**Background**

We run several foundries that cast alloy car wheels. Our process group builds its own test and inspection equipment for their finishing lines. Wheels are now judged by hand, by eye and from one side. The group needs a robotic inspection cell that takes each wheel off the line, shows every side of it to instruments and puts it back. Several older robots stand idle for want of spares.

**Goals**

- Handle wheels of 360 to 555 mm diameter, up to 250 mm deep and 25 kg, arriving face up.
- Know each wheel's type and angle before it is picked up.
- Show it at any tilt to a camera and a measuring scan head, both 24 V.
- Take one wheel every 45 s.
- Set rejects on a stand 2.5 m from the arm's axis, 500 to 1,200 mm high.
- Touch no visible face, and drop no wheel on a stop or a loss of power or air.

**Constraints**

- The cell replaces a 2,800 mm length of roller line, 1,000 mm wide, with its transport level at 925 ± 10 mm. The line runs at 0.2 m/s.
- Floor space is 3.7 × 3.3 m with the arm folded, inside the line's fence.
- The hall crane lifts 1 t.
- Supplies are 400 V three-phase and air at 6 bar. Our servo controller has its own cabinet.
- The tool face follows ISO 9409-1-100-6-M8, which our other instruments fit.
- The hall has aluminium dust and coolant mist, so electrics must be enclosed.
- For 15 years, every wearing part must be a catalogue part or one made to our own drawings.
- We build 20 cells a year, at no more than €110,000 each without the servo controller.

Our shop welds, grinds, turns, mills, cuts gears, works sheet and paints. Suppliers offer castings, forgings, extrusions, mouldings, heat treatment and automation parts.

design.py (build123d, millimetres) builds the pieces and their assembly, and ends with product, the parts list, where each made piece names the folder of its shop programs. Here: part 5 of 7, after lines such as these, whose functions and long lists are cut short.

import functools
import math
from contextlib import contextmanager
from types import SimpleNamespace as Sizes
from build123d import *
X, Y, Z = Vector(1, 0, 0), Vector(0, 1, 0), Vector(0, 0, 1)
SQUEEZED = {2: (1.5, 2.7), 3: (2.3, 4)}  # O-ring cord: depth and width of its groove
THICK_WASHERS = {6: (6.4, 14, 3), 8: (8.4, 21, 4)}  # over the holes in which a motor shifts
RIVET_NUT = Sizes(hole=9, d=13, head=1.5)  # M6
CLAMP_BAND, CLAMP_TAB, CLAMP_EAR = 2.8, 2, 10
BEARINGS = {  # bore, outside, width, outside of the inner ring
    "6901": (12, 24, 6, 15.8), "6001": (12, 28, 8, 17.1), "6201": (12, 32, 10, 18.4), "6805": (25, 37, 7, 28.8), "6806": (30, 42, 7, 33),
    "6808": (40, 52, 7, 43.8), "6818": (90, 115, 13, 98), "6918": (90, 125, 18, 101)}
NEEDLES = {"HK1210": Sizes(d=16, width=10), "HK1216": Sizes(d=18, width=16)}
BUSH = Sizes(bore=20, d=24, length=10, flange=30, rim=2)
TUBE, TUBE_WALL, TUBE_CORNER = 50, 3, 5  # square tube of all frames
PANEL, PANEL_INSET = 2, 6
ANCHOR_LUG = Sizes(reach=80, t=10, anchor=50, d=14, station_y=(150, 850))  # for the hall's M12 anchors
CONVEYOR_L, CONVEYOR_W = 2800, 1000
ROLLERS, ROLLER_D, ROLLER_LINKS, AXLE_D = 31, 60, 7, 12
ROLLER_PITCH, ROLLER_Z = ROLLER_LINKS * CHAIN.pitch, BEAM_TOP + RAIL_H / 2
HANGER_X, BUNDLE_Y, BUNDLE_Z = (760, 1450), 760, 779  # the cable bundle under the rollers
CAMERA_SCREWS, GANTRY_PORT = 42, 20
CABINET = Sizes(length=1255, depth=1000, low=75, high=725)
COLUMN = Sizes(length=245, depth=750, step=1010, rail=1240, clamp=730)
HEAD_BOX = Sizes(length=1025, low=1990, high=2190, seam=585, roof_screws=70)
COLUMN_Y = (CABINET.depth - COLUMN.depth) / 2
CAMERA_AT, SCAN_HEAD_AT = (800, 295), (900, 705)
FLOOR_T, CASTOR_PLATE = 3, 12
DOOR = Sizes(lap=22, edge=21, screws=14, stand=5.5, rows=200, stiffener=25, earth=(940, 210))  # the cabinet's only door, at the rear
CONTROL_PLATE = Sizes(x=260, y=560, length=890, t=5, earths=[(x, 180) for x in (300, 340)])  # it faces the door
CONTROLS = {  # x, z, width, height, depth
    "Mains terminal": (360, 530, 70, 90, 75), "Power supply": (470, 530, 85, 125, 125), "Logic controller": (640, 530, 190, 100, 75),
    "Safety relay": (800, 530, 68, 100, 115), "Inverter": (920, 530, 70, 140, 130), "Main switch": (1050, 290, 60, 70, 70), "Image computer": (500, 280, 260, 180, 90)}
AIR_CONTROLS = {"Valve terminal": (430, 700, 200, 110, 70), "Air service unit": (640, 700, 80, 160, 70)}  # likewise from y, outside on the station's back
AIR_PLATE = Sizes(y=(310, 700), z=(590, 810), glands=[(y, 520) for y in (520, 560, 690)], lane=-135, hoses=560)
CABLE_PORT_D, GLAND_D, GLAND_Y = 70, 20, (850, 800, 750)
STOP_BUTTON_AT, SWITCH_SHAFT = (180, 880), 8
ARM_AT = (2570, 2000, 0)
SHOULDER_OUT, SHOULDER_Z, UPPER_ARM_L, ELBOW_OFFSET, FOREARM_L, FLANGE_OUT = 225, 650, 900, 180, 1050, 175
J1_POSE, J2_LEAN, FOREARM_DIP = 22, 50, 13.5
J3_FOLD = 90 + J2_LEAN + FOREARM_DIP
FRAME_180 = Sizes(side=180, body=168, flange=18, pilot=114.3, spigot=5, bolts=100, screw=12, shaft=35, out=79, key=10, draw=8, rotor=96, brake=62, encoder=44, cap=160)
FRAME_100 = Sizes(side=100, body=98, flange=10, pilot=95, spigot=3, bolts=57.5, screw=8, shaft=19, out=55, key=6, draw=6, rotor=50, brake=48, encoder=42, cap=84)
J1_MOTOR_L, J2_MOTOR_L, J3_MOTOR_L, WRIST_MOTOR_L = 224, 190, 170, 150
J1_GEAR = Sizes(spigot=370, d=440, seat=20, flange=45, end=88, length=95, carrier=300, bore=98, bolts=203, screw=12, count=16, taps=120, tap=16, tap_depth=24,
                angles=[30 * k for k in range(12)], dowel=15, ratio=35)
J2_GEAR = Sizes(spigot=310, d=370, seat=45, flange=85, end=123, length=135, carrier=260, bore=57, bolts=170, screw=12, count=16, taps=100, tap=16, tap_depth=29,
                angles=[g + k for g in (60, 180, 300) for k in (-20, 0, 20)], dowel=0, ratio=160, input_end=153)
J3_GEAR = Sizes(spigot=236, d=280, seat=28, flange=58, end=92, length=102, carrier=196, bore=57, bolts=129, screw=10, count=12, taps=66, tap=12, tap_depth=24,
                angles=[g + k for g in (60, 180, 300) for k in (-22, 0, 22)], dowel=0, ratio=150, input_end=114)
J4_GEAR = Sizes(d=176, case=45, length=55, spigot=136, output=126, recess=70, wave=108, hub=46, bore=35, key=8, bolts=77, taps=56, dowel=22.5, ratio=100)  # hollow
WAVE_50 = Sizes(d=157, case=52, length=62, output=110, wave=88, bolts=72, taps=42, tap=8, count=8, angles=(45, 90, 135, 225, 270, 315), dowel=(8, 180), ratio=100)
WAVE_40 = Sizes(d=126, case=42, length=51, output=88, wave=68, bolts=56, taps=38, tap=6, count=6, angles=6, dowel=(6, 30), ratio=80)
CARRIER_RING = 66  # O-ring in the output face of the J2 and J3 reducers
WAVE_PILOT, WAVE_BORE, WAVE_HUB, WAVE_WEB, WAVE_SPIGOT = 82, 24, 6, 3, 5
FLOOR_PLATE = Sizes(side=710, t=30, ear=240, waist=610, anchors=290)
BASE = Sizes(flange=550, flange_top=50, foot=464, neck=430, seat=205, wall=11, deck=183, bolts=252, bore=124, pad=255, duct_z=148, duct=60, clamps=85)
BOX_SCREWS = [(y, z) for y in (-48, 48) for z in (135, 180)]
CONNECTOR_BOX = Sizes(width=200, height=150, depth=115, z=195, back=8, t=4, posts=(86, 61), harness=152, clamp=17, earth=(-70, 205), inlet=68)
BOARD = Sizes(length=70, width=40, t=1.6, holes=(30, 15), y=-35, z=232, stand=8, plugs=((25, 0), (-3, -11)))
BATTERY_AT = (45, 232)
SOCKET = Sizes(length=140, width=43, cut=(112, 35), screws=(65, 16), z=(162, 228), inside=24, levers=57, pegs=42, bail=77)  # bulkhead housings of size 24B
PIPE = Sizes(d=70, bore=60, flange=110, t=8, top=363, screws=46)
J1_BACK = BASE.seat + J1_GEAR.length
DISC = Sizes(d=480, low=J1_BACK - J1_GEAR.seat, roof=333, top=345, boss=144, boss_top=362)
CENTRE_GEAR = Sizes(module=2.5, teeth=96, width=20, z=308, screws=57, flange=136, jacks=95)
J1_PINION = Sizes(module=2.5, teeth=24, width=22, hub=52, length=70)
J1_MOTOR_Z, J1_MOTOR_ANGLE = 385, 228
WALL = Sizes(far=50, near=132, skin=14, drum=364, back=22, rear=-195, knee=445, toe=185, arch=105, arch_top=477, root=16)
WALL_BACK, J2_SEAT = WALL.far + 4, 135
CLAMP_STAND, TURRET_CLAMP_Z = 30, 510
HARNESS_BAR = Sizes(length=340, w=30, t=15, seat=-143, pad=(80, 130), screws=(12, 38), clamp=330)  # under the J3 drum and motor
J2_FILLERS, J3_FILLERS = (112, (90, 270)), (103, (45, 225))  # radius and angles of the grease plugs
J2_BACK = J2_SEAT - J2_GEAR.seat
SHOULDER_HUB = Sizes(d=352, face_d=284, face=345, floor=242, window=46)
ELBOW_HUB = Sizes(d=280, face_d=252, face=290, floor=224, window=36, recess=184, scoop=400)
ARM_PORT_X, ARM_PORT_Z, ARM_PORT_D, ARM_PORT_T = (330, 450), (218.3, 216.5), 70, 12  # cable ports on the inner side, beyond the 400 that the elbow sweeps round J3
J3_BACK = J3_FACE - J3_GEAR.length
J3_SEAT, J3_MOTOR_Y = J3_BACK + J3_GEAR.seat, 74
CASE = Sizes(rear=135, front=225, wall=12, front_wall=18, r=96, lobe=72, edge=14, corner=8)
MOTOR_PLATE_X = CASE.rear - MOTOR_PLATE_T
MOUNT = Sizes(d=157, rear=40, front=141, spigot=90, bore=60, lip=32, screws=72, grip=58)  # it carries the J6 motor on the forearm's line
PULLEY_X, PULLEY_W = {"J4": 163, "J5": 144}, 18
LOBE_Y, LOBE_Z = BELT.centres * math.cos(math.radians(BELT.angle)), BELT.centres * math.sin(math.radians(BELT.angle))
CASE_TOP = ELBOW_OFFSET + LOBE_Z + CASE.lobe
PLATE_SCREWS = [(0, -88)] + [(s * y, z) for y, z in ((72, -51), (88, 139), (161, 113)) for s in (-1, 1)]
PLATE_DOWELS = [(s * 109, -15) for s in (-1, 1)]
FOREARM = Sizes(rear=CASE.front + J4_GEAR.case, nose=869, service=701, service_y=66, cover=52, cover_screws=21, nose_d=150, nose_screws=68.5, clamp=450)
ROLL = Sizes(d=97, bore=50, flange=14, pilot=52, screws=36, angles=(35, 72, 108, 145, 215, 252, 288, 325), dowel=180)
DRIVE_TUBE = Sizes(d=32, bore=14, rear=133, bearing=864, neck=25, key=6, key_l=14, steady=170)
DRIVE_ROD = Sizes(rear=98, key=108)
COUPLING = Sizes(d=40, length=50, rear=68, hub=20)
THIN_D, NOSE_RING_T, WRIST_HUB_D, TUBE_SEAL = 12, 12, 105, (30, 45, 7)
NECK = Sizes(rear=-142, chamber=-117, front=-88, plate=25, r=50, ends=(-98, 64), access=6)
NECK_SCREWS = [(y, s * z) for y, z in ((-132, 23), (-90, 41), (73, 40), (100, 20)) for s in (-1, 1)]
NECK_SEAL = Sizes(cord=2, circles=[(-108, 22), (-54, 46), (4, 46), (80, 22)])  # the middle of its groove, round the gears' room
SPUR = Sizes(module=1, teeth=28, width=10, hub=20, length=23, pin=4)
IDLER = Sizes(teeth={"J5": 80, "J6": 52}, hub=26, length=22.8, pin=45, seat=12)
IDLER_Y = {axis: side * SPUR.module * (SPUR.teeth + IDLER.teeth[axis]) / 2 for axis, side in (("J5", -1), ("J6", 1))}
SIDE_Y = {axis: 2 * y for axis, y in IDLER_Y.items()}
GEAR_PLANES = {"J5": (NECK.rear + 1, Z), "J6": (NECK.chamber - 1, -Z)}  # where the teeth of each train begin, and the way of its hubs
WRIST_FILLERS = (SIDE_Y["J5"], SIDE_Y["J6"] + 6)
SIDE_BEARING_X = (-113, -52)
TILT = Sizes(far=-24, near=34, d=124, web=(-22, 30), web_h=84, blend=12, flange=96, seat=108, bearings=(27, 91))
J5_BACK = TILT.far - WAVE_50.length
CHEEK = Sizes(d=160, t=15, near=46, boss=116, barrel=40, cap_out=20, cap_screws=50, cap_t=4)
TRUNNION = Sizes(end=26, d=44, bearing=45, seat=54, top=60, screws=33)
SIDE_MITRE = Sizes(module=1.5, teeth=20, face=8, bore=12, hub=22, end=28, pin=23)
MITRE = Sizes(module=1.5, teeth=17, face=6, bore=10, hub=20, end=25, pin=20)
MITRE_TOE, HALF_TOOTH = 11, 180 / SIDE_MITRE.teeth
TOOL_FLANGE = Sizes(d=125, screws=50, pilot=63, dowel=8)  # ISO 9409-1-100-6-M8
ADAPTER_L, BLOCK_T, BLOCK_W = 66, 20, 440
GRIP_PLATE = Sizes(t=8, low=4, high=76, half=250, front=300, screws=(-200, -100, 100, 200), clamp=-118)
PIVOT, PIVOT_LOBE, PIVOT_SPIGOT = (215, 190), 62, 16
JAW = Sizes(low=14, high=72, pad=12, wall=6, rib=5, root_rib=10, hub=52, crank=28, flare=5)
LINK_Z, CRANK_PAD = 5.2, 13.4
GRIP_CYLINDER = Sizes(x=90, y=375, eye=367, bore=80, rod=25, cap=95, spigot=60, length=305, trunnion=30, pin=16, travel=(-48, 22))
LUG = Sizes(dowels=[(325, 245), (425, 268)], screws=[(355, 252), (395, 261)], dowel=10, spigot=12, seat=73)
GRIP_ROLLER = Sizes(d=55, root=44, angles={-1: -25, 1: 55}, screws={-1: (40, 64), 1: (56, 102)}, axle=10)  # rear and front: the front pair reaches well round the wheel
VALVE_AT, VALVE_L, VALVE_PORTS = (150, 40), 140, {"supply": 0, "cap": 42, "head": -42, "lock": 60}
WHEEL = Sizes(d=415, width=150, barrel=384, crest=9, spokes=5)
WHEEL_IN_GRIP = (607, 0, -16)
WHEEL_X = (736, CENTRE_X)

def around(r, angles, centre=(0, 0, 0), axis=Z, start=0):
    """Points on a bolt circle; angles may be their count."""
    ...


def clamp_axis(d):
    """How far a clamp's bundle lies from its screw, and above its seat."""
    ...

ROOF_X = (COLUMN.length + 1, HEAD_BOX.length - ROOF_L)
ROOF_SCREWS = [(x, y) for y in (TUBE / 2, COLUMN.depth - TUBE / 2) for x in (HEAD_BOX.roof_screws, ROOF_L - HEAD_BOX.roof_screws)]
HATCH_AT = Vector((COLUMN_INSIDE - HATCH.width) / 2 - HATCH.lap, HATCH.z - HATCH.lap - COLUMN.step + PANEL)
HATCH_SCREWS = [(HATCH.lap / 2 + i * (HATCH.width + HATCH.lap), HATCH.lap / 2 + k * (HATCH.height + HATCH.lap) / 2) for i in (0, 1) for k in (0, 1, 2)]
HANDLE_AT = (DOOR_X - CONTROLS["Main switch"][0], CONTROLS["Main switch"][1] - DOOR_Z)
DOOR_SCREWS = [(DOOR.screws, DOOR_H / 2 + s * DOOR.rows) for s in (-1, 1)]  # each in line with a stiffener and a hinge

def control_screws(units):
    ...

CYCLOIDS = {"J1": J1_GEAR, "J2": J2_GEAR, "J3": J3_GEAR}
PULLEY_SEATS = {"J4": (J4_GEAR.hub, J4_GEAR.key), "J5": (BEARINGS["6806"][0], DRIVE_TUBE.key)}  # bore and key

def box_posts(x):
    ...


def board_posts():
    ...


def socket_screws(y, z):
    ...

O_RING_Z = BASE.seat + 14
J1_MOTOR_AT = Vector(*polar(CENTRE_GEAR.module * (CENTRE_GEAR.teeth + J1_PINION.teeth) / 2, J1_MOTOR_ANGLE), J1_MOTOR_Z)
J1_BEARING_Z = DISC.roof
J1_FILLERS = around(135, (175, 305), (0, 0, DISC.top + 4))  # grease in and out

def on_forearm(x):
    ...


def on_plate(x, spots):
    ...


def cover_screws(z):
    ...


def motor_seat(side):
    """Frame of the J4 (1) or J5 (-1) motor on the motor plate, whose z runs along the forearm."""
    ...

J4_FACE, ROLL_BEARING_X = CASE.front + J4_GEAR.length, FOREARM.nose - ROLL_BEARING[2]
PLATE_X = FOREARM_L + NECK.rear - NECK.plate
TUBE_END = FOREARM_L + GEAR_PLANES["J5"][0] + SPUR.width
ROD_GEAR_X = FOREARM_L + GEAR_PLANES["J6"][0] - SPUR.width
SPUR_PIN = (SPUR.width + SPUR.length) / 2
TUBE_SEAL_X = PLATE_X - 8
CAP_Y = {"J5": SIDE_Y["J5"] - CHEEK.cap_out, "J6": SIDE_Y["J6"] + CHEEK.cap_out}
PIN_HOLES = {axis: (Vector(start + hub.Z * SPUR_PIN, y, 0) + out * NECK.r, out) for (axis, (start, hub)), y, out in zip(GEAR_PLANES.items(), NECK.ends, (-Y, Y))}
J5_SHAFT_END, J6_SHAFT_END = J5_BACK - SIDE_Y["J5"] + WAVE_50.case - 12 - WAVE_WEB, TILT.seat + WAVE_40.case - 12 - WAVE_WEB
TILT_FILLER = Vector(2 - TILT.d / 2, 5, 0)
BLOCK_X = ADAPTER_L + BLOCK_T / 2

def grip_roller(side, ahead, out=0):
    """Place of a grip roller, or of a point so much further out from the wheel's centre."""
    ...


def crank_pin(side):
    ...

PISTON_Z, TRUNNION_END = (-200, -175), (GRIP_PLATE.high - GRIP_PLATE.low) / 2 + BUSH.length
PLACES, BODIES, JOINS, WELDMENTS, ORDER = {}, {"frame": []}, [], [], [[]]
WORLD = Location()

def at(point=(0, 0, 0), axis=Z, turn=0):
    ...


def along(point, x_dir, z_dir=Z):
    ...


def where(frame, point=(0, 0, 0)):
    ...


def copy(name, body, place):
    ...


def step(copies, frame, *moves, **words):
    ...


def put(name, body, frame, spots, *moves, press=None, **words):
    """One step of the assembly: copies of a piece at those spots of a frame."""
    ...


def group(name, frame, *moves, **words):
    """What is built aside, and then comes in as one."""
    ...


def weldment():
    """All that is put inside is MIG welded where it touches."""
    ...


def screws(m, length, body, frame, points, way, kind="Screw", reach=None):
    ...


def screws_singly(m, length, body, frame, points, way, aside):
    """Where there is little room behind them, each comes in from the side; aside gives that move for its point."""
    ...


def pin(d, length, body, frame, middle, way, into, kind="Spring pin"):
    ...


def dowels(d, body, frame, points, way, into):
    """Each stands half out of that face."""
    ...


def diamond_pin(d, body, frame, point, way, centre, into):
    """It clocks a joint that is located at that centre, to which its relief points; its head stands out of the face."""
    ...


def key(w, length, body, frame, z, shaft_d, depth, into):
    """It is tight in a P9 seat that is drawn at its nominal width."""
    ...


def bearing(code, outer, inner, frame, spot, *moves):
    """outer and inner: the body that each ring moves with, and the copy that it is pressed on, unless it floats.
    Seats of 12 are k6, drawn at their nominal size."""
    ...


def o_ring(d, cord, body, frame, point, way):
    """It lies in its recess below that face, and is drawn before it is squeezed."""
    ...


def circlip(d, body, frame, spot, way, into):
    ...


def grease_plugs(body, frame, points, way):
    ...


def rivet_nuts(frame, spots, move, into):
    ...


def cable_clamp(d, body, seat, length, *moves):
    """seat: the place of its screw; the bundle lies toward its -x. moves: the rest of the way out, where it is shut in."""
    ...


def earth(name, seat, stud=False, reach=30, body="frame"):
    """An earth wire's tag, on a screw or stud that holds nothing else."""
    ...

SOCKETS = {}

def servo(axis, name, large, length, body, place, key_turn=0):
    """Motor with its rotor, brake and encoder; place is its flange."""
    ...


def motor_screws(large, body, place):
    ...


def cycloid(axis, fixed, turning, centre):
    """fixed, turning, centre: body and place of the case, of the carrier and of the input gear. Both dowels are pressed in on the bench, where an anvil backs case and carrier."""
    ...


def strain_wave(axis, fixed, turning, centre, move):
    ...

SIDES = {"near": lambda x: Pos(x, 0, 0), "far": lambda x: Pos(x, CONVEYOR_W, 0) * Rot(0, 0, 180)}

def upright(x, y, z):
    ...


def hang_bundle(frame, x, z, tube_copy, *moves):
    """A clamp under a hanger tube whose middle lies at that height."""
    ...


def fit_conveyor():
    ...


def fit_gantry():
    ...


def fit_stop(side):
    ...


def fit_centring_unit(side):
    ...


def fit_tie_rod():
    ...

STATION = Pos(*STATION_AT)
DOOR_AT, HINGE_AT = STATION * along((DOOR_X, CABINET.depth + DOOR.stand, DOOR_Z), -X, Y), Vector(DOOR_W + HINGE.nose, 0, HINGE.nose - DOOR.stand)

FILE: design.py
def fit_station():
    """The seams of the cabinet's panels are sealed between their stitches before it is painted."""
    half, s, c, h = TUBE / 2, STATION, CABINET, HEAD_BOX
    step_x, end_x, nose_x = (half, COLUMN.length - half), c.length - half, h.length - half
    sides, column = (half, c.depth - half), (COLUMN_Y + half, COLUMN_Y + COLUMN.depth - half)
    foot, step_top = c.low + CASTOR_PLATE, COLUMN.step - PANEL
    low, table, ledge, head = foot + half, c.high - half, step_top - half, (h.low + half, h.high - half)
    corners = [(x, y, c.low) for x in (half, end_x) for y in sides]
    near, far, skin = PANEL_INSET + PANEL, -PANEL_INSET, PANEL_INSET
    back = along((near, COLUMN_Y + COLUMN.depth - TUBE, step_top), -Y, -X)
    frame = lambda name, spots, *moves: put(name, "frame", s, spots, *moves)
    with group("station frame", s):
        with weldment():
            frame("Step post", [upright(x, y, foot) for x in step_x for y in sides])
            frame("Column tie", [at((TUBE, y, low)) for y in sides], Z * -100)
            frame("Cross tube", [along((x, TUBE, low), Y) for x in step_x], Z * -100)
            hanger, = frame("Hanger tube", along((step_x[1], TUBE, table), Y), X * 100)
            frame("Cabinet rail", [at((COLUMN.length, y, z)) for y in sides for z in (low, table)], X * 100)
            frame("Table post", upright(end_x, sides[0], foot), X * 100)
            frame("Door post", upright(end_x, sides[1], foot), X * 100)
            put("Weld bush", "frame", DOOR_AT, [at((x, y, 0)) for x, y in DOOR_SCREWS], Z * 30)
            put("Hinge pin", "frame", DOOR_AT, [along(HINGE_AT + Y * y, -Z, -Y) for _, y in DOOR_SCREWS], Z * 30)
            frame("Cross tube", [along((end_x, TUBE, z), Y) for z in (low, table)], X * 100)
            frame("Castor plate", [at(p) for p in corners], Z * -50)
            for x, out in ((0, -X), (c.length, X)):
                frame("Anchor lug", [at((x, y, foot + skin), Z, 90 * out.X) for y in ANCHOR_LUG.station_y], out * 50)
            frame("Cross tube", [along((x, TUBE, ledge), Y) for x in step_x], Z * 100)
            frame("Column tie", [at((TUBE, y, ledge)) for y in sides + column], Z * 100)
            frame("Column post", [upright(x, y, step_top) for x in step_x for y in column], Z * 100)
            frame("Column rail", along((step_x[1], COLUMN_Y + TUBE, COLUMN.rail), Y), X * 100)
            for z in head:
                frame("Column tie", [at((TUBE, y, z)) for y in column], Z * 250)
                frame("Head cross tube", [along((x, COLUMN_Y + TUBE, z), Y) for x in step_x], Z * 250)
            for name, z in zip(("Head rail", "Roof rail"), head):
                frame(name, [at((COLUMN.length, y, z)) for y in column], X * 100)
            frame("Head strut", [upright(h.seam + half, y, h.low + TUBE) for y in column], X * 450)
            frame("Head cross tube", along((h.seam + half, COLUMN_Y + TUBE, head[1]), Y), Z * 100)
            frame("Head corner", [upright(nose_x, y, h.low) for y in column], X * 100)
            frame("Head cross tube", [along((nose_x, COLUMN_Y + TUBE, z), Y) for z in head], X * 100)
            frame("Cabinet floor", at((COLUMN.length, TUBE, foot + skin)), Z * -50)
            frame("Step floor", at((TUBE, TUBE, foot + skin)), Z * -50)
            frame("Control plate", at((0, CONTROL_PLATE.y, 0), -Y), Z * 700)
            frame("Step back", at((skin, TUBE, low + half), X), X * -50)
            frame("Air plate", at(axis=X), X * -50)
            frame("Cabinet front", at((COLUMN.length, near, low + half), -Y), Y * -50)
            frame("Cabinet end", at((c.length - near, TUBE, low + half), X), X * 50)
            frame("Column deck", at((TUBE, COLUMN_Y + TUBE, step_top - near)), Z * 50)
            frame("Step front", at((COLUMN.length - near, TUBE, c.high), X), X * 50)
            for y, inner, out in ((near, COLUMN_Y + near, -Y), (c.depth + far, COLUMN_Y + COLUMN.depth + far, Y)):
                frame("Step side", at((TUBE, y, low + half), -Y), out * 50)
                frame("Column side", at((TUBE, inner, step_top), -Y), out * 200)
                frame("Column cheek", at((TUBE, inner, h.low + TUBE), -Y), out * 50)
                frame("Head side", [at((x, inner, h.low + TUBE), -Y) for x in (COLUMN.length, h.seam + TUBE)], out * 50)
            frame("Column back", back, X * -50)
            for name, z in (("Column apron", step_top), ("Column face", COLUMN.rail + half)):
                frame(name, at((COLUMN.length - near, COLUMN_Y + TUBE, z), X), X * 50)
            for x, out in ((skin, -X), (h.length - near, X)):
                frame("Head end", at((x, COLUMN_Y + TUBE, h.low + TUBE), X), out * 50)
            frame("Step top", [at((0, y, step_top)) for y in (0, COLUMN_Y + COLUMN.depth)], Z * 50)
            frame("Table top", at((COLUMN.length, 0, c.high)), Z * 50)
            frame("Head floor", at((0, 0, h.low - 5)), Z * -50)
            frame("Column roof", at((0, COLUMN_Y, h.high)), Z * 50)
        frame("Castor", [at(p) for p in corners], Z * -30)
    for name, sheet, y, way in (("Side grommet", "Step side-1", near, -Y), ("Blind grommet", "Step side-2", c.depth - near, Y)):
        JOINS.append([frame(name, at((COLUMN.length / 2, y, BUNDLE_Z), way), way * 20)[0], sheet, "snap"])
    frame("Cable gland", [at((COLUMN.length / 2, y, foot + skin), -Z) for y in GLAND_Y], Z * -30)
    frame("Gland nut", [at((COLUMN.length / 2, y, foot + skin + FLOOR_T)) for y in GLAND_Y], Z * 150, X * 400, Y * 400)
    frame("Cable gland", [at((skin, y, z), -X) for y, z in AIR_PLATE.glands], X * -30)
    frame("Gland nut", [at((near, y, z), X) for y, z in AIR_PLATE.glands], X * 100, Y * 150, X * 400, Y * 500)
    frame("Cable gland", at((COLUMN.length / 2, COLUMN.clamp, step_top - skin)), Z * 250, Y * -200, X * -300)
    frame("Gland nut", at((COLUMN.length / 2, COLUMN.clamp, step_top - near), -Z), Z * -600, X * 400, Y * 400)
    hang_bundle(s, step_x[1], table, hanger, Y * 300, X * 400)
    seat = s * along((COLUMN.length - TUBE, COLUMN.clamp + clamp_axis(13)[0], COLUMN.rail), Y, -X)
    rivet_nuts(seat, [at()], Z * 30, ["Column rail-1"])
    cable_clamp(13, "frame", seat * Pos(0, 0, RIVET_NUT.head), 16, X * -80, Z * 250)
    p = CONTROL_PLATE
    for k, (x, z) in enumerate(p.earths):
        earth(f"plate {k}", s * along((x, p.y, z), -Z, Y))
    for name, (x, z, *_) in CONTROLS.items():
        frame(name, along((x, p.y, z), -X, Y), Y * 500)
    screws(5, 8, "frame", s, [(x, p.y + 3, z) for x, z in control_screws(CONTROLS)], Y, reach=160)
    for name, (y, z, *_) in AIR_CONTROLS.items():
        frame(name, along((0, y, z), -Y, -X), X * -100)
    screws(5, 8, "frame", s, [(-3, y, z) for y, z in control_screws(AIR_CONTROLS)], -X, reach=100)
    button = s * at((skin, *STOP_BUTTON_AT), -X)
    put("Stop button", "frame", button, at(), Z * 60)
    frame("Button nut", at((near, *STOP_BUTTON_AT), X), X * 60, Y * 740 - Z * 400, X * 400, Y * 400)  # in through the doorway, while the door is off
    for name, (x, y), points in (("Camera", CAMERA_AT, around(CAMERA_SCREWS, 2)), ("Scan head", SCAN_HEAD_AT, around(65, 2, start=90))):
        frame(name, at((x, y, h.low - 5)), Z * -50)
        screws(5, 10, "frame", s, [p + Vector(x, y, h.low - 10) for p in points], -Z, reach=110)
    covers = [("Head roof", at((x, COLUMN_Y, h.high)), ROOF_SCREWS, [f"Roof rail-{n}" for n in (1, 1, 2, 2)]) for x in ROOF_X]
    for name, place, points, seats in covers + [("Column hatch", back * Pos(HATCH_AT + Z * PANEL), HATCH_SCREWS, ["Column back-1"] * len(HATCH_SCREWS))]:
        rivet_nuts(s * place, [at((x, y, 0)) for x, y in points], Z * 30, seats)
        put(name, "frame", s * place, at((0, 0, RIVET_NUT.head)), Z * 50)
        screws(6, 16, "frame", s * place, [(x, y, RIVET_NUT.head + PANEL) for x, y in points], Z, "Button screw")
    fit_door()


def fit_door():
    """It is welded, painted and fitted out aside, lowered open onto its hinges' pins, and swung shut."""
    d = DOOR_AT
    with group("door", d, Y * 30, Z * 100, turn={"at": where(d, HINGE_AT), "axis": [0, 0, 1], "angle": 90}):
        sheet, = put("Switch door", "door", d, at())
        welded = put("Door stiffener", "door", d, [at((DOOR.edge + DOOR.lap + DOOR.stiffener / 2, y, -DOOR.stiffener / 2)) for _, y in DOOR_SCREWS], Z * -30)
        welded = welded + put("Hinge socket", "door", d, [along(HINGE_AT + Y * y, -X, Y) for _, y in DOOR_SCREWS], Z * 30)
        JOINS.extend([part, sheet, "weld"] for part in welded)
        JOINS.append([put("Door gasket", "door", d, at(), Z * -40)[0], sheet, "glue"])
        put("Earth stud", "door", d, at((*DOOR.earth, PANEL), -Z), Z * 20, press=sheet)
        earth("door", d * along((*DOOR.earth, 0), Y, -Z), stud=True, body="door")
        put("Main switch handle", "door", d, at((*HANDLE_AT, PANEL)), Z * 30)
        put("Button nut", "door", d, at((*HANDLE_AT, 0), -Z), Z * -30)
    for k, (x, y) in enumerate(DOOR_SCREWS, 1):
        screws(8, 16, f"door screw {k}", d, [(x, y, PANEL)], Z)


# ---------------------------------------------------------------- arm: the frames of its links
ARM_BASE = Pos(*ARM_AT) * Rot(0, 0, 180)
TURRET = ARM_BASE * Rot(0, 0, J1_POSE)
SHOULDER = TURRET * at((SHOULDER_OUT, 0, SHOULDER_Z), Y)
UPPER_ARM = SHOULDER * Rot(0, 0, -90 - J2_LEAN)
ELBOW = UPPER_ARM * Pos(UPPER_ARM_L, 0, 0) * Rot(0, 0, J3_FOLD) * Rot(90, 0, 0)
ELBOW_AXIS = ELBOW * at(axis=Y)
FOREARM_AXIS = ELBOW * at(on_forearm(0), X)
WRIST = ELBOW * Pos(on_forearm(FOREARM_L))
TILTED = WRIST * Rot(0, -FOREARM_DIP, 0)
GRIPPER = TILTED * Pos(FLANGE_OUT, 0, 0)
J1_MOTOR = TURRET * at(J1_MOTOR_AT, -Z, -90)
WRIST_MOTORS = {axis: ELBOW * at((MOTOR_PLATE_X, 0, 0), X) * motor_seat(side) for axis, side in (("J4", 1), ("J5", -1))}
BOX_BACK = ARM_BASE * along((-BASE.pad, 0, 0), -Y, -X)
BOX_FACE = BOX_BACK * Pos(0, 0, CONNECTOR_BOX.back + CONNECTOR_BOX.depth)
AIR_INLET = BOX_BACK * at((CONNECTOR_BOX.width / 2, CONNECTOR_BOX.z, CONNECTOR_BOX.inlet), X)
GRIP_CYLINDER_AT = GRIPPER * at((GRIP_CYLINDER.x, GRIP_CYLINDER.y, (GRIP_PLATE.low + GRIP_PLATE.high) / 2), X)
VALVE = GRIPPER * at((ADAPTER_L, *VALVE_AT), -X)
# The socket screws of the arm and gripper are class 12.9, and all their screws go in with thread locker.
# J1 to J3 and all of the wrist's gears run in grease baths, none of the latter faster than 6 m/s; faces without an O-ring get liquid gasket.
# The elbow's case holds only the two belts, and is dry.


def fit_base_and_turret():
    g, floor, down = J1_GEAR, FLOOR_PLATE.t, at((0, 0, J1_BACK), -Z)
    centre = TURRET * Rot(0, 0, J1_MOTOR_ANGLE)
    put("Floor plate", "frame", ARM_BASE, at())
    put("Pin 12x40", "frame", ARM_BASE, [at(p) for p in around(BASE.bolts, (90, 270), (0, 0, floor - 22))], Z * 50, press="Floor plate-1")
    with group("column", ARM_BASE, Z * 100):
        put("Turret", "turret", TURRET, at())
        put("Pipe seal", "turret", TURRET, at((0, 0, J1_BEARING_Z + 24.5), -Z), Z * -100, press="Turret-1")
        o_ring(g.spigot, 3, "turret", TURRET, (0, 0, DISC.low), -Z)
        with group("J1 gearing", TURRET, Z * -100):
            cycloid("J1", ("turret", TURRET * down), ("frame", ARM_BASE * down), ("centre gear", centre * down))
            put("Centre gear", "centre gear", centre, at(), Z * 50)
            screws(8, 16, "centre gear", centre, around(CENTRE_GEAR.screws, 6, (0, 0, CENTRE_GEAR.z + CENTRE_GEAR.width - 9)), Z, reach=40)
            bearing("6818", ("turret", None), ("centre gear", "Centre gear-1"), TURRET, at((0, 0, J1_BEARING_Z)), Z * 30)
        screws(12, 45, "turret", TURRET * down, around(g.bolts, g.count, (0, 0, g.flange), start=180 / g.count), Z)
        with group("pipe", ARM_BASE, Z * -200):
            put("Cable pipe", "frame", ARM_BASE, at())
            put("Pipe O-ring", "frame", ARM_BASE, at((0, 0, O_RING_Z)), in_place="opened")
        screws(6, 20, "frame", ARM_BASE, around(PIPE.screws, 4, (0, 0, BASE.seat - PIPE.t), start=45), -Z)
        put("Base", "frame", ARM_BASE, at(), Z * -100)
        screws(16, 40, "frame", ARM_BASE, around(g.taps, g.angles, (0, 0, BASE.deck + 2)), -Z, reach=200)
    screws_singly(20, 45, "frame", ARM_BASE, around(BASE.bolts, 8, (0, 0, BASE.flange_top), start=22.5), Z, lambda p: Vector(p.X, p.Y))
    pinion = TURRET * at((J1_MOTOR_AT.X, J1_MOTOR_AT.Y, CENTRE_GEAR.z - 1), Z, J1_MOTOR_ANGLE + 180 / J1_PINION.teeth)
    o_ring(FRAME_180.pilot, 2, "turret", TURRET, J1_MOTOR_AT, Z)
    with group("J1 motor", TURRET, Z * 120):
        servo("J1", "J1", True, J1_MOTOR_L, "turret", J1_MOTOR, 90 - J1_MOTOR_ANGLE - 180 / J1_PINION.teeth)
        put("J1 pinion", "J1 rotor", pinion, at(), Z * -90)
        screws(8, 8, "J1 rotor", pinion, [(0, FRAME_180.shaft / 2 + 8, 50)], Y, "Set screw")
    motor_screws(True, "turret", J1_MOTOR)
    grease_plugs("turret", TURRET, [p - Z * 2 for p in J1_FILLERS], Z)
    post = TURRET * along((clamp_axis(42)[0], WALL_BACK, TURRET_CLAMP_Z), X, -Y)
    put("Clamp standoff", "turret", post, at(), Z * 30)
    cable_clamp(42, "turret", post * Pos(0, 0, CLAMP_STAND), 10)


def fit_connector_box():
    c, t = CONNECTOR_BOX, CONNECTOR_BOX.back
    with group("connector box", BOX_BACK, Z * 50), weldment():
        put("Connector box back", "frame", BOX_BACK, at())
        put("Connector box", "frame", BOX_BACK, along((0, c.z, t), Z, Y), Z * 50)
    screws(8, 20, "frame", BOX_BACK, [(y, z, t) for y, z in BOX_SCREWS], Z, reach=140)
    earth("arm", BOX_BACK * at((*c.earth, t), Z, -90), reach=130)
    post = BOX_BACK * along((clamp_axis(42)[0], c.z - c.height / 2, c.clamp), X, Y)
    put("Button screw M6x20", "frame", post, at(axis=-Z), Z * -30)
    for name, z in (("Nut M6", TUBE_WALL), ("Cable clamp 42", TUBE_WALL + 5.2), ("Nut M6", TUBE_WALL + 5.2 + CLAMP_TAB)):
        put(name, "frame", post, at((0, 0, z)), Z * (22 - z), Y * -130)
    put("Board standoff", "frame", BOX_BACK, [at((y, z, t)) for y, z in board_posts()], Z * 130)
    put("Battery board", "frame", BOX_BACK, at((BOARD.y, BOARD.z, t + BOARD.stand)), Z * 130)
    screws(3, 6, "frame", BOX_BACK, [(y, z, t + BOARD.stand + BOARD.t) for y, z in board_posts()], Z, reach=130)
    put("Battery clip", "frame", BOX_BACK, at((*BATTERY_AT, t)), Z * 130)
    screws(3, 6, "frame", BOX_BACK, [(BATTERY_AT[0] + s * 22, BATTERY_AT[1], t + 2) for s in (-1, 1)], Z, reach=130)
    put("Battery pack", "frame", BOX_BACK, at((*BATTERY_AT, t + 2)), Z * 130)
    JOINS.append(["Battery pack-1", "Battery clip-1", "clamp"])
    put("Box standoff", "frame", BOX_BACK, [at((y, z, t)) for _, y, z in box_posts(0)], Z * 130)
    put("Air inlet", "frame", AIR_INLET, at(), Z * 30)
    put("Inlet nut", "frame", AIR_INLET, at((0, 0, -TUBE_WALL), -Z), Z * -20, Y * 80)
    put("Connector plate", "frame", BOX_FACE, at(), Z * 50)
    screws(5, 12, "frame", BOX_FACE, [(y, z, c.t) for _, y, z in box_posts(0)], Z, "Button screw")
    put("Base socket", "frame", BOX_FACE, [at((0, z, c.t)) for z in SOCKET.z], Z * 50)
    screws(4, 8, "frame", BOX_FACE, [p for z in SOCKET.z for p in socket_screws(z, c.t + 4)], Z, reach=40)


def fit_main_drive(axis, body, frame, carrier, back, motor, length, turn, case_screw, draw_bolt, fillers):
    """Reducer and motor of J2 or J3, on either side of their housing."""
    g, flange = CYCLOIDS[axis], frame * at((0, 0, motor), Z, turn)
    o_ring(g.spigot, 3, body, frame, (0, 0, back + g.seat), Z)
    with group(f"{axis} gearing", frame, Z * 80):
        cycloid(axis, (body, frame * Pos(0, 0, back)), ("upper arm", carrier * Pos(0, 0, back)), (f"{axis} rotor", flange))
    screws(g.screw, case_screw, body, frame, around(g.bolts, g.count, (0, 0, back + g.flange), start=180 / g.count), Z)
    grease_plugs(body, frame, around(fillers[0], [-angle for angle in fillers[1]], (0, 0, motor)), -Z)
    o_ring(FRAME_180.pilot, 2, body, frame, (0, 0, motor), -Z)
    servo(axis, axis, True, length, body, flange)
    motor_screws(True, body, flange)
    screws(8, draw_bolt, f"{axis} rotor", flange, [(0, 0, g.input_end)], Z, reach=draw_bolt + 30)
    o_ring(CARRIER_RING, 3, "upper arm", frame, (0, 0, back + g.length), Z)


def fit_forearm():
    f, g, r, t, nose = FOREARM_AXIS, J4_GEAR, ROLL, DRIVE_TUBE, FOREARM.nose
    back = f * Pos(0, 0, CASE.front)
    put("Roll shaft", "fork", f, at())
    diamond_pin(8, "fork", f, *around(g.taps, [g.dowel], (0, 0, J4_FACE)), -Z, (0, 0, J4_FACE), "Roll shaft-1")
    strain_wave("J4", ("elbow", back), ("fork", back), ("J4 input", back), -30)
    screws(8, 25, "fork", f, around(g.taps, 8, (0, 0, J4_FACE + r.flange)), Z)
    with group("forearm casting", f, Z * (nose - CASE.front)):
        put("Forearm", "elbow", f, at())
        diamond_pin(8, "elbow", f, (g.bolts, 0, FOREARM.rear), -Z, (0, 0, FOREARM.rear), "Forearm-1")
    bearing("6918", ("elbow", None), ("fork", "Roll shaft-1"), f, at((0, 0, ROLL_BEARING_X)), Z * 40)
    put("Nose ring", "elbow", f, at((0, 0, nose)), Z * 30)
    screws(5, 16, "elbow", f, around(FOREARM.nose_screws, 6, (0, 0, nose + NOSE_RING_T - 5.5), start=30), Z)
    put("Roll seal", "elbow", f, at((0, 0, nose + NOSE_RING_T), -Z), Z * 30, press="Nose ring-1")
    put("Pin 8x40", "fork", f, [at(p) for p in around(r.screws, [r.dowel], (0, 0, nose - 14.5))], Z * 40, press="Roll shaft-1")
    with group("J5 tube", f, Z * (TUBE_END - t.rear)):
        put("J5 tube", "J5 tube", f, at())
        for code, depth in (("HK1210", t.steady), ("HK1216", NEEDLES["HK1216"].width)):
            for end, way in ((t.rear, -Z), (TUBE_END, Z)):
                put(f"Needle bearing {code}", "J5 tube", f, at(Z * end - way * depth, way), way * (depth + 10), press="J5 tube-1")
        with group("wrist hub", f, Z * 70):
            put("Wrist hub", "fork", f, at())
            bearing("6806", ("fork", "Wrist hub-1"), ("J5 tube", "J5 tube-1"), f, at((0, 0, t.bearing)), Z * 40)
            circlip(BEARINGS["6806"][1], "fork", f, at((0, 0, t.bearing + BEARINGS["6806"][2] + 0.05)), Z, "Wrist hub-1")
            put("Tube seal", "fork", f, at((0, 0, TUBE_SEAL_X)), Z * 30, press="Wrist hub-1")
    put("Wrist plate", "fork", f, at((0, 0, PLATE_X)), Z * 50)
    screws(8, 50, "fork", f, around(r.screws, r.angles, (0, 0, PLATE_X + NECK.plate - 8.5)), Z)
    with group("J6 rod", f, Z * (TUBE_END - DRIVE_ROD.rear + 10)):
        put("J6 rod", "J6 rotor", f, at())
        put("Wrist gear", "J6 rotor", f, at((0, 0, ROD_GEAR_X)), Z * 30)
        pin(SPUR.pin, 20, "J6 rotor", f, (0, 0, ROD_GEAR_X + SPUR_PIN), Y, "J6 rod-1")
    key(t.key, t.key_l, "J5 tube", f, PULLEY_X["J5"] + PULLEY_W / 2, PULLEY_SEATS["J5"][0], 3.5, "J5 tube-1")
    for axis, body in (("J4", "J4 input"), ("J5", "J5 tube")):
        put(f"{axis} pulley", body, f, at((0, 0, PULLEY_X[axis])), Z * -90)
        screws(5, 10, body, f, [(0, PULLEY_SEATS[axis][0] / 2 + 10, PULLEY_X[axis] + PULLEY_W / 2)], Y, "Set screw", reach=30)
    bearing("6805", ("elbow", None), ("J5 tube", "J5 tube-1"), f, at((0, 0, t.rear)), Z * -50)
    key(4, 16, "J6 rotor", f, DRIVE_ROD.key, THIN_D, 2.5, "J6 rod-1")
    for out in (-X, X):
        cover = f * at(out * FOREARM.service_y + Z * FOREARM.service, out)
        o_ring(30, 2, "elbow", cover, (0, 0, 0), Z)
        put("Service cover", "elbow", cover, at(), Z * 20)
        screws(4, 10, "elbow", cover, around(FOREARM.cover_screws, 2, (0, 0, 3)), Z)
    cable_clamp(22, "elbow", f * along((1 - FOREARM.service_y, 0, FOREARM.clamp), Y, -X), 8)

def fit_wrist_motors():
    f, c = FOREARM_AXIS, COUPLING
    first, second = on_plate(CASE.rear, PLATE_DOWELS)
    dowels(8, "elbow", ELBOW, [first], -X, "Elbow-1")
    diamond_pin(8, "elbow", ELBOW, second, -X, first, "Elbow-1")
    for axis, side in (("J4", 1), ("J5", -1)):  # the endless belts go on slack over the J5 tube's end, while that is free
        put("Belt", "elbow", f, along((0, 0, PULLEY_X[axis] + PULLEY_W / 2), Vector(side * LOBE_Y, LOBE_Z, 0)), Z * -100)
    with group("motor plate", ELBOW, X * -60):
        put("Motor plate", "elbow", ELBOW, at((MOTOR_PLATE_X, 0, 0), X))
        put("Motor mount", "elbow", f, at(), Z * -40)
        screws(6, 70, "elbow", f, around(MOUNT.screws, 8, (0, 0, MOTOR_PLATE_X - MOUNT.grip), start=22.5), -Z, reach=100)
    screws(8, 30, "elbow", ELBOW, on_plate(MOTOR_PLATE_X, PLATE_SCREWS), -X)
    for axis, hub, side in (("J4", -Z, 1), ("J5", Z, -1)):
        place, belt_z = WRIST_MOTORS[axis], PULLEY_X[axis] + PULLEY_W / 2
        with group(f"{axis} motor", place, Z * -90):
            servo(axis, "Wrist", False, WRIST_MOTOR_L, "elbow", place)
            pulley = place * at((0, 0, belt_z - MOTOR_PLATE_X), hub)
            put("Motor pulley", f"{axis} rotor", place, at((0, 0, belt_z - MOTOR_PLATE_X), hub), Z * 50)
            screws(5, 6, f"{axis} rotor", pulley, [(0, FRAME_100.shaft / 2 + 6, 15.5)], Y, "Set screw")
        put("Thick washer M6", "elbow", place, [at(p, -Z) for p in around(FRAME_100.bolts, 4, (0, 0, -FRAME_100.flange), start=45)], Z * -20)
        screws(6, 25, "elbow", place, around(FRAME_100.bolts, 4, (0, 0, -FRAME_100.flange - THICK_WASHERS[6][2]), start=45), -Z)
    put("Belt cover", "elbow", ELBOW, at((0, 0, CASE_TOP)), Z * 20)
    screws(4, 10, "elbow", ELBOW, cover_screws(CASE_TOP + PANEL), Z, "Button screw")
    flange = f * Pos(0, 0, MOUNT.rear)
    with group("J6 motor", f, Z * -100):
        servo("J6", "Wrist", False, WRIST_MOTOR_L, "elbow", flange * Rot(0, 0, 180), -180)
        put("Coupling", "J6 rotor", f, at((0, 0, c.rear)), Z * 50)
        screws(5, 10, "J6 rotor", f, [(0, -FRAME_100.shaft / 2 - 10, c.rear + c.hub / 2)], -Y, "Set screw")
    motor_screws(False, "elbow", flange)
    screws(5, 10, "J6 rotor", f, [(0, -THIN_D / 2 - 10, DRIVE_ROD.key)], -Y, "Set screw", reach=80)


def fit_tilt_body():
    t, w, (rear, front) = TILTED, WAVE_40, TILT.bearings
    shaft = t * at(axis=X, turn=180 - FOREARM_DIP)
    put("Tilt body", "tilt", t, at())
    with group("J6 shaft", shaft, Z * 120):
        put("J6 shaft", "J6 shaft", shaft, at())
        for z, way in ((rear, -Z), (front, Z)):
            bearing("6201", ("tilt", "Tilt body-1"), ("J6 shaft", "J6 shaft-1"), shaft, at((0, 0, z)), way * 50)
        put("Mitre gear", "J6 shaft", shaft, at(), Z * -30)
        pin(SPUR.pin, 20, "J6 shaft", shaft, (0, 0, MITRE.pin), Y, "J6 shaft-1")
        key(4, 16, "J6 shaft", shaft, TILT.seat + 16, THIN_D, 2.5, "J6 shaft-1")
    circlip(BEARINGS["6201"][1], "tilt", shaft, at((0, 0, front + BEARINGS["6201"][2] + 0.05), Z, 90), Z, "Tilt body-1")
    back = t * at((TILT.seat, 0, 0), X)
    strain_wave("J6", ("tilt", back), ("flange", back), ("J6 shaft", shaft * Pos(0, 0, TILT.seat)), 50)
    screws(6, 55, "tilt", back, around(w.bolts, w.count, (0, 0, w.case), start=180 / w.count), Z)
    flange = GRIPPER * at(axis=X)
    with group("tool flange", flange, Z * 30):
        put("Tool flange", "flange", flange, at())
        diamond_pin(6, "flange", back, *around(w.taps, w.dowel[1:], (0, 0, w.length)), -Z, (0, 0, w.length), "Tool flange-1")
    screws(6, 20, "flange", flange, around(w.taps, w.angles, (0, 0, -7)), Z)
    bearing("6808", ("tilt", "Tilt body-1"), ("fork", None), t, at((0, TILT.near, 0), -Y), Y * 30)
    grease_plugs("tilt", t, [TILT_FILLER], -X)
    back = at((0, J5_BACK, 0), Y)
    diamond_pin(8, "tilt", t, *around(WAVE_50.taps, WAVE_50.dowel[1:], (0, TILT.far, 0), Y), -Y, (0, TILT.far, 0), "Tilt body-1")
    strain_wave("J5", ("fork", WRIST * back), ("tilt", t * back), ("J5 input", WRIST * back * Rot(0, 0, HALF_TOOTH)), -30)
    screws(8, 50, "tilt", t, around(WAVE_50.taps, WAVE_50.angles, (0, TILT.near - 20, 0), Y), Y, reach=80)


def fit_side_drive(axis, out):
    """From the idler, through a side shaft, to the mitre gear under the cap."""
    body, line, (start, hub) = f"{axis} side shaft", WRIST * at((0, SIDE_Y[axis], 0), X), GEAR_PLANES[axis]
    put("Side mitre", body, line, at(axis=-Z, turn=90), X * (50 * out.Y))  # it is held in mesh while its shaft goes through it
    with group(body, line, Z * -150):
        shaft = put("Side shaft", body, line, at())[0]
        for z, way in zip(SIDE_BEARING_X, (-Z, Z)):
            bearing("6001", ("fork", "Fork-1"), (body, shaft), line, at((0, 0, z)), way * 50)
    pin(SPUR.pin, 20, body, line, (0, 0, -SIDE_MITRE.pin), X * out.Y, shaft)
    circlip(BEARINGS["6001"][1], "fork", line, at((0, 0, SIDE_BEARING_X[0] - 0.05), -Z), -Z, "Fork-1")
    put("Wrist gear", body, line, at((0, 0, start), hub, 90), Z * -40)
    outward = X * out.Y
    put(f"Spring pin {SPUR.pin}x20", body, line, at(Z * start + hub * SPUR_PIN - outward * 10, outward), outward * 60, press=shaft)
    screws(NECK.access, 8, "fork", WRIST, [PIN_HOLES[axis][0] - out], out, "Set screw")
    cap = WRIST * at((0, CAP_Y[axis], 0), out)
    o_ring(WAVE_PILOT, 2, "fork", cap, (0, 0, 0), Z)
    put("Wrist cap", "fork", cap, at(), Z * 20)
    screws(5, 12, "fork", cap, around(CHEEK.cap_screws, 4, (0, 0, CHEEK.cap_t), start=45), Z, "Button screw")
    grease_plugs("fork", cap, [Z * (CHEEK.cap_t + 3)], Z)


def fit_idler(axis):
    body, line, (start, hub) = f"{axis} idler", WRIST * at((0, IDLER_Y[axis], 0), X), GEAR_PLANES[axis]
    put("Idler pin", "fork", line, at((0, 0, NECK.chamber + IDLER.seat), -Z), Z * -50, press="Fork-1")
    put("Thrust washer", "fork", line, at((0, 0, NECK.chamber), -Z), Z * -40)
    gear = line * at(Z * start + hub * 0.1, hub, 180 / IDLER.teeth[axis])
    with group(body, line, Z * -40):
        put(body, body, gear, at())
        for z, way in ((1, -Z), (IDLER.length - 1, Z)):
            put("Needle bearing HK1210", body, gear, at((0, 0, z), -way), way * 20, press=body + "-1")
    put("Thrust washer", "fork", line, at((0, 0, NECK.rear)), Z * -20)


def fit_wrist():
    w, c = WRIST, CHEEK
    put("Fork", "fork", w, at())
    with group("tilt body", w, Y * 4, X * 220):
        fit_tilt_body()
    screws(6, 25, "fork", w, around(WAVE_50.bolts, WAVE_50.count, (0, J5_BACK - c.t + 2, 0), Y, 180 / WAVE_50.count), -Y, reach=50)
    apex = w * at((0, SIDE_Y["J5"], 0), Y, HALF_TOOTH)
    with group("J5 input", apex, Z * -80):
        put("J5 input shaft", "J5 input", apex, at())
        put("Side mitre", "J5 input", apex, at(), Z * -30)
        pin(SPUR.pin, 20, "J5 input", apex, (0, 0, SIDE_MITRE.pin), Y, "J5 input shaft-1")
        key(4, 16, "J5 input", apex, J5_SHAFT_END - 19, THIN_D, 2.5, "J5 input shaft-1")
    screws(4, 10, "J5 input", apex, [(0, 0, J5_SHAFT_END + WAVE_WEB)], Z, reach=160)
    cross = w * at(axis=Y)
    with group("trunnion", cross, Z * 110):
        put("Trunnion", "fork", cross, at())
        with group("cross shaft", cross, Z * 70):
            put("Cross shaft", "cross shaft", cross, at())
            bearing("6901", ("fork", "Trunnion-1"), ("cross shaft", "Cross shaft-1"), cross, at((0, 0, TRUNNION.bearing)), Z * 40)
            put("Shim", "cross shaft", cross, at((0, 0, TRUNNION.bearing + BEARINGS["6901"][2])), Z * 30)
            gear = cross * at((0, 0, SIDE_Y["J6"]), -Z, HALF_TOOTH)
            put("Side mitre", "cross shaft", gear, at(), Z * -30)
            pin(SPUR.pin, 20, "cross shaft", gear, (0, 0, SIDE_MITRE.pin), Y, "Cross shaft-1")
        bearing("6901", ("fork", "Trunnion-1"), ("cross shaft", "Cross shaft-1"), cross, at((0, 0, TRUNNION.end)), Z * -40)
        put("Shim", "cross shaft", cross, at((0, 0, MITRE.end)), Z * -30)
        put("Mitre gear", "cross shaft", cross, at(), Z * -30)
        pin(SPUR.pin, 20, "cross shaft", cross, (0, 0, MITRE.pin), Y, "Cross shaft-1")
    screws(5, 14, "fork", cross, around(TRUNNION.screws, 4, (0, 0, TRUNNION.top), start=45), Z, reach=60)
    for axis, out in (("J5", -Y), ("J6", Y)):
        fit_side_drive(axis, out)
        fit_idler(axis)


def fit_gripper():
    g, p, c = GRIPPER, GRIP_PLATE, GRIP_CYLINDER
    under, over = p.low - p.t, p.high + p.t
    put("Gripper block", "flange", g, at((ADAPTER_L, 0, 0), X))
    put("Gripper valve", "flange", VALVE, at(), Z * 30)
    screws(4, 30, "flange", VALVE, [(s * 25, 0, 22) for s in (-1, 1)], Z)
    with group("lower gripper plate", g, X * 60):
        put("Gripper plate", "flange", g, at((0, 0, under)))
        put("Bush", "flange", g, at((c.x, c.y, p.low)), Z * 20, press="Gripper plate-1")
    screws(8, 25, "flange", g, [(BLOCK_X, y, under) for y in p.screws], -Z)
    pivots = [Vector(PIVOT[0], s * PIVOT[1], 0) for s in (1, -1)]
    put("Pivot pin", "flange", g, [at(v) for v in pivots], Z * 30)
    put("Large washer", "flange", g, [at(v + Z * under, -Z) for v in pivots], Z * -20)
    screws(8, 16, "flange", g, [v + Z * (under - 2) for v in pivots], -Z, "Button screw")
    with group("cross link", g, Z * 100):
        put("Cross link", "cross link", g, along((PIVOT[0], 0, LINK_Z), Vector(*crank_pin(1)) - Vector(*crank_pin(-1))))
        put("Link bush", "cross link", g, [at((*crank_pin(side), LINK_Z)) for side in (1, -1)], Z * -20, press="Cross link-1")
    for side, name, hub in zip((1, -1), ("Near jaw", "Far jaw"), pivots):
        body = name.lower()
        with group(body, g, Z * 120):
            put(name, body, g, at())
            for z, way in ((p.low + BUSH.rim + 0.1, -Z), (p.high - BUSH.rim - 0.1, Z)):
                put("Bush", body, g, at(hub + Z * z, way), way * 20, press=name + "-1")
            put("Link pin", body, g, at((*crank_pin(side), p.low + 1)), Z * -40, press=name + "-1")
            for ahead, bracket in ((-1, "Roller bracket"), (1, "Front bracket")):
                centre, tail = Vector(*grip_roller(side, ahead)), Vector(*grip_roller(side, ahead, 1))
                put(bracket, body, g, along(centre + Z * p.low, tail - centre), Z * -30)
                screws(6, 20, body, g, [(*grip_roller(side, ahead, out), p.low) for out in GRIP_ROLLER.screws[ahead]], -Z)
            if side > 0:
                for z, way in ((JAW.pad, -Z), (LUG.seat, Z)):
                    put("Pin 10x24", body, g, [at(Vector(x, y, z) - way * 16, way) for x, y in LUG.dowels], way * 30, press=name + "-1")
                put("Jaw lug", body, g, at((0, 0, p.low)), Z * -30)
                screws(8, 25, body, g, [(x, y, p.low) for x, y in LUG.screws], -Z)
    with group("gripper cylinder", g, Z * 100):
        trunnions = [copy("Cylinder trunnion", "gripper cylinder", GRIP_CYLINDER_AT * at(out * TRUNNION_END, -out)) for out in (-Y, Y)]
        step([copy(f"Cylinder {part}", "gripper cylinder", GRIP_CYLINDER_AT) for part in ("head", "barrel", "cap")] + trunnions + [copy("Cylinder rod", "gripper rod", GRIP_CYLINDER_AT)], g)
        JOINS.extend([trunnion, "Cylinder head-1", "press"] for trunnion in trunnions)
        for out in (-Y, Y):
            put("Eye bush", "gripper rod", GRIP_CYLINDER_AT, at((0, 0, c.eye - c.x), out), out * 20, press="Cylinder rod-1")
    put("Eye pin", "near jaw", g, at((c.eye, c.y, 0)), Z * 90)
    put("Jaw lug", "near jaw", g, at((0, 0, LUG.seat)), Z * 30)
    screws(8, 25, "near jaw", g, [(x, y, LUG.seat + p.t) for x, y in LUG.screws], Z)
    with group("upper gripper plate", g, Z * 40):
        put("Gripper plate", "flange", g, at((0, 0, p.high)))
        put("Bush", "flange", g, at((c.x, c.y, p.high), -Z), Z * -20, press="Gripper plate-2")
    screws(8, 25, "flange", g, [(BLOCK_X, y, over) for y in p.screws], Z)
    put("Large washer", "flange", g, [at(v + Z * over) for v in pivots], Z * 20)
    screws(8, 16, "flange", g, [v + Z * (over + 2) for v in pivots], Z, "Button screw")
    cable_clamp(22, "flange", g * at((BLOCK_X, p.clamp, over)), 8)


def fit_arm():
    fit_base_and_turret()
    fit_connector_box()
    fit_main_drive("J2", "turret", SHOULDER, UPPER_ARM, J2_BACK, WALL.far, J2_MOTOR_L, 90, 60, 90, J2_FILLERS)
    with group("upper arm", UPPER_ARM, Z * 60):
        put("Upper arm", "upper arm", UPPER_ARM, at())
        for x, z in zip(ARM_PORT_X, ARM_PORT_Z):
            JOINS.append([put("Port grommet", "upper arm", UPPER_ARM, at((x, 0, z), -Z), Z * -30)[0], "Upper arm-1", "snap"])
    screws(16, 40, "upper arm", UPPER_ARM, around(J2_GEAR.taps, J2_GEAR.angles, (0, 0, SHOULDER_HUB.floor - 2)), Z, reach=160)
    with group("elbow", ELBOW, Y * -60):
        put("Elbow", "elbow", ELBOW, at())
        diamond_pin(8, "elbow", ELBOW, on_forearm(CASE.front) + Y * J4_GEAR.bolts, X, on_forearm(CASE.front), "Elbow-1")
        with group("forearm", ELBOW, X * 150):
            fit_forearm()
        screws(8, 80, "elbow", ELBOW, around(J4_GEAR.bolts, 8, on_forearm(CASE.front - CASE.front_wall + 1), X, 22.5), -X, reach=170)
        fit_wrist_motors()
        fit_main_drive("J3", "elbow", ELBOW_AXIS, UPPER_ARM * Pos(UPPER_ARM_L, 0, 0), J3_BACK, J3_MOTOR_Y, J3_MOTOR_L, -45, 50, 50, J3_FILLERS)
        b = HARNESS_BAR
        bar = ELBOW * along((0, b.pad[1], b.seat - b.t / 2), -Y, -Z)
        put("Harness bar", "elbow", bar, at(), Z * 30)
        screws(8, 30, "elbow", bar, [(x, 0, b.t / 2) for x in b.screws], Z)
        cable_clamp(42, "elbow", bar * at((b.clamp, 0, b.t / 2), Z, -90), 16)
    screws(12, 35, "upper arm", UPPER_ARM, around(J3_GEAR.taps, J3_GEAR.angles, (UPPER_ARM_L, 0, ELBOW_HUB.floor - 2)), Z, reach=120)
    put("Neck seal", "fork", WRIST, at((NECK.rear - SQUEEZED[NECK_SEAL.cord][0] / 2, 0, 0), X), X * 50)
    with group("wrist", WRIST, X * 60):
        fit_wrist()
    screws_singly(8, 45, "fork", WRIST, [(NECK.rear - NECK.plate, y, z) for y, z in NECK_SCREWS], -X, lambda p: Y * (2 * p.Y))
    grease_plugs("fork", WRIST, [Vector(NECK.rear - NECK.plate, y, 0) for y in WRIST_FILLERS], -X)
    flange = GRIPPER * at(axis=X)
    with group("tool adapter", flange, Z * 30):
        put("Tool adapter", "flange", flange, at())
        for z, way in ((1, -Z), (ADAPTER_L, Z)):  # the first stays off the floor of the tool flange's hole
            diamond_pin(TOOL_FLANGE.dowel, "flange", flange, (TOOL_FLANGE.screws, 0, z), way, (0, 0, z), "Tool adapter-1")
    with group("gripper", GRIPPER, X * 30):
        fit_gripper()
    screws(8, 100, "flange", flange, around(TOOL_FLANGE.screws, 6, (0, 0, ADAPTER_L + BLOCK_T), start=30), Z)
    for body, socket in SOCKETS.values():
        put("Motor plug", body, socket, at(), Z * 25)


def fit_grip_rollers():
    put("Wheel", "flange", GRIPPER, at(WHEEL_IN_GRIP), Z * 200)
    for side, body in ((1, "near jaw"), (-1, "far jaw")):
        for ahead in (-1, 1):
            centre, clear = (Vector(*grip_roller(side, ahead, out)) for out in (0, 6.5))
            put("Grip roller", body, GRIPPER, at(centre + Z * (WHEEL_IN_GRIP[2] + WHEEL.crest)), clear - centre, Z * -40)
            put("Shoulder screw", body, GRIPPER, at(centre + Z * GRIP_PLATE.low), Z * -40)


fit_arm()
fit_grip_rollers()
with group("conveyor", WORLD, Y * -1000):
    fit_conveyor()
    fit_gantry()
    for _side in SIDES:
        fit_stop(_side)
        fit_centring_unit(_side)
    fit_tie_rod()
with group("station", WORLD, X * -1500):
    fit_station()
for _k, _x in enumerate(WHEEL_X):
    put("Wheel", f"wheel {_k + 1}", WORLD, at((_x, CONVEYOR_W / 2, ROLLER_Z + ROLLER_D / 2), Z, 25 * _k), (Z - X * (_k == 0)) * 200)

# ================================================================ what each piece is
BLUE, WHITE, DARK = "#123a8c paint", "#e8e8f0 paint", "#2a2840 paint"
S235, ALLOY, A356 = "mild steel S235", "aluminium 6061-T6", "aluminium A356"
MADE = [
    (S235, BLUE, ["Conveyor leg", "Conveyor beam", "Conveyor tie", "Cross tube", "Hanger tube", "Weld bush", "Anchor lug", "Conveyor post", "Near rail", "Far rail", "Infeed guard", "Outfeed guard", "Drive plate", "Chain guard",
                  "Lift beam", "Lift plate", "Lift blade", "Gantry foot", "Gantry post", "Post panel", "Gantry beam", "Gantry sill", "Gantry panel", "Canopy", "Canopy end", "Camera plate",
                  "Step post", "Door post", "Table post", "Cabinet rail", "Column tie", "Column post", "Column rail", "Head rail", "Roof rail", "Head cross tube", "Head corner", "Head strut",
                  "Castor plate", "Cabinet floor", "Step floor", "Table top", "Step top", "Step side", "Step back", "Step front", "Column side", "Column apron", "Column face", "Column back",
                  "Column hatch", "Column cheek", "Head side", "Head end", "Column roof", "Head roof", "Head floor", "Cabinet front", "Cabinet end", "Column deck",
                  "Switch door", "Door stiffener", "Control plate", "Air plate"]),
    (S235, DARK, ["Box top", "Box floor", "Box side", "Box back", "Centring arm", "Tie rod"]),
    ("structural steel S355", DARK, ["Stop bracket"]),
    (S235, WHITE, ["Floor plate", "Connector box back", "Connector box", "Connector plate", "Belt cover"]),
    (S235, "blackened steel", ["Cross link", "Jaw lug", "Roller bracket", "Front bracket", "Tie crank", "Lift bar"]),
    ("structural steel S355", "steel", ["Cable pipe"]),
    ("structural steel S355", WHITE, ["Wrist plate"]),
    ("steel C45", "blackened steel", ["Drive post", "Idle post", "Pinion shaft", "Centring gear", "Centring pinion"]),
    ("steel C45", "steel", ["J5 tube", "Wrist hub", "Side shaft", "J5 input shaft", "Trunnion", "Cross shaft", "J6 shaft", "Tool flange", "Pivot pin", "Guide rod"]),
    ("hardened shaft steel", "steel", ["J6 rod", "Eye pin"]),
    ("case-hardening steel 16MnCr5", "steel", ["Centre gear", "J1 pinion", "Wrist gear", "J5 idler", "J6 idler"]),
    ("cast iron", WHITE, ["Base"]),
    ("ductile iron", WHITE, ["Turret", "Upper arm"]),
    (A356, WHITE, ["Elbow", "Forearm", "Fork", "Tilt body"]),
    (A356, DARK, ["Near jaw", "Far jaw"]),
    (ALLOY, WHITE, ["Motor plate", "Service cover", "Nose ring", "Wrist cap"]),
    (ALLOY, DARK, ["Gripper block", "Gripper plate", "Motor mount", "Harness bar"]),
    (ALLOY, "aluminium", ["Roll shaft", "Tool adapter"]),
    ("acetal (POM)", "#2a2840 plastic", ["Centring roller", "Grip roller"]),
    ("FR4", "green", ["Battery board"])]


def unit(sold_as, *parts):
    """The parts of one bought unit: name, material, finish and grams of each."""
    return {name: {"bought": sold_as, "material": material, "finish": finish, "grams": grams} for name, material, finish, grams in parts}


def servo_unit(name, sold_as, *grams):
    return unit(f"AC servo motor {sold_as}, with output seal, 24 V spring brake and 17 bit absolute encoder", (f"{name} motor", "aluminium", "#1c1a30 paint", grams[0]),
                (f"{name} rotor", "steel", "steel", grams[1]), (f"{name} brake", "steel", "#1c1a30 paint", grams[2]), (f"{name} encoder", "PA6-GF30", "#1c1a30 plastic", grams[3]))


def cycloid_unit(axis, sold_as, *grams):
    return unit(f"cycloidal reducer {sold_as}, spigots ground to h7", (f"{axis} reducer case", "alloy steel", WHITE, grams[0]), (f"{axis} reducer carrier", "alloy steel", "grey steel", grams[1]),
                (f"{axis} input gear", "alloy steel", "steel", grams[2]), (f"{axis} main bearing", "bearing steel", "steel", grams[3]),
                (f"{axis} cycloid disc", "bearing steel", "blackened steel", grams[4]), (f"{axis} output seal", "rubber", "black rubber", 150))


def wave_unit(axis, sold_as, finish, *grams):
    return unit(f"strain wave reducer, flat unit {sold_as}, with input bearings", (f"{axis} reducer case", "alloy steel", finish, grams[0]),
                (f"{axis} reducer output", "bearing steel", "steel", grams[1]), (f"{axis} wave generator", "alloy steel", "blackened steel", grams[2]))


BOUGHT = {
    **servo_unit("J1", "4.4 kW, 400 V, 28.4 N m, 4500 rpm at most", 13500, 5500, 3500, 500), **servo_unit("J2", "5.7 kW, 400 V, 36 N m, 4500 rpm at most", 15000, 6000, 3500, 500),
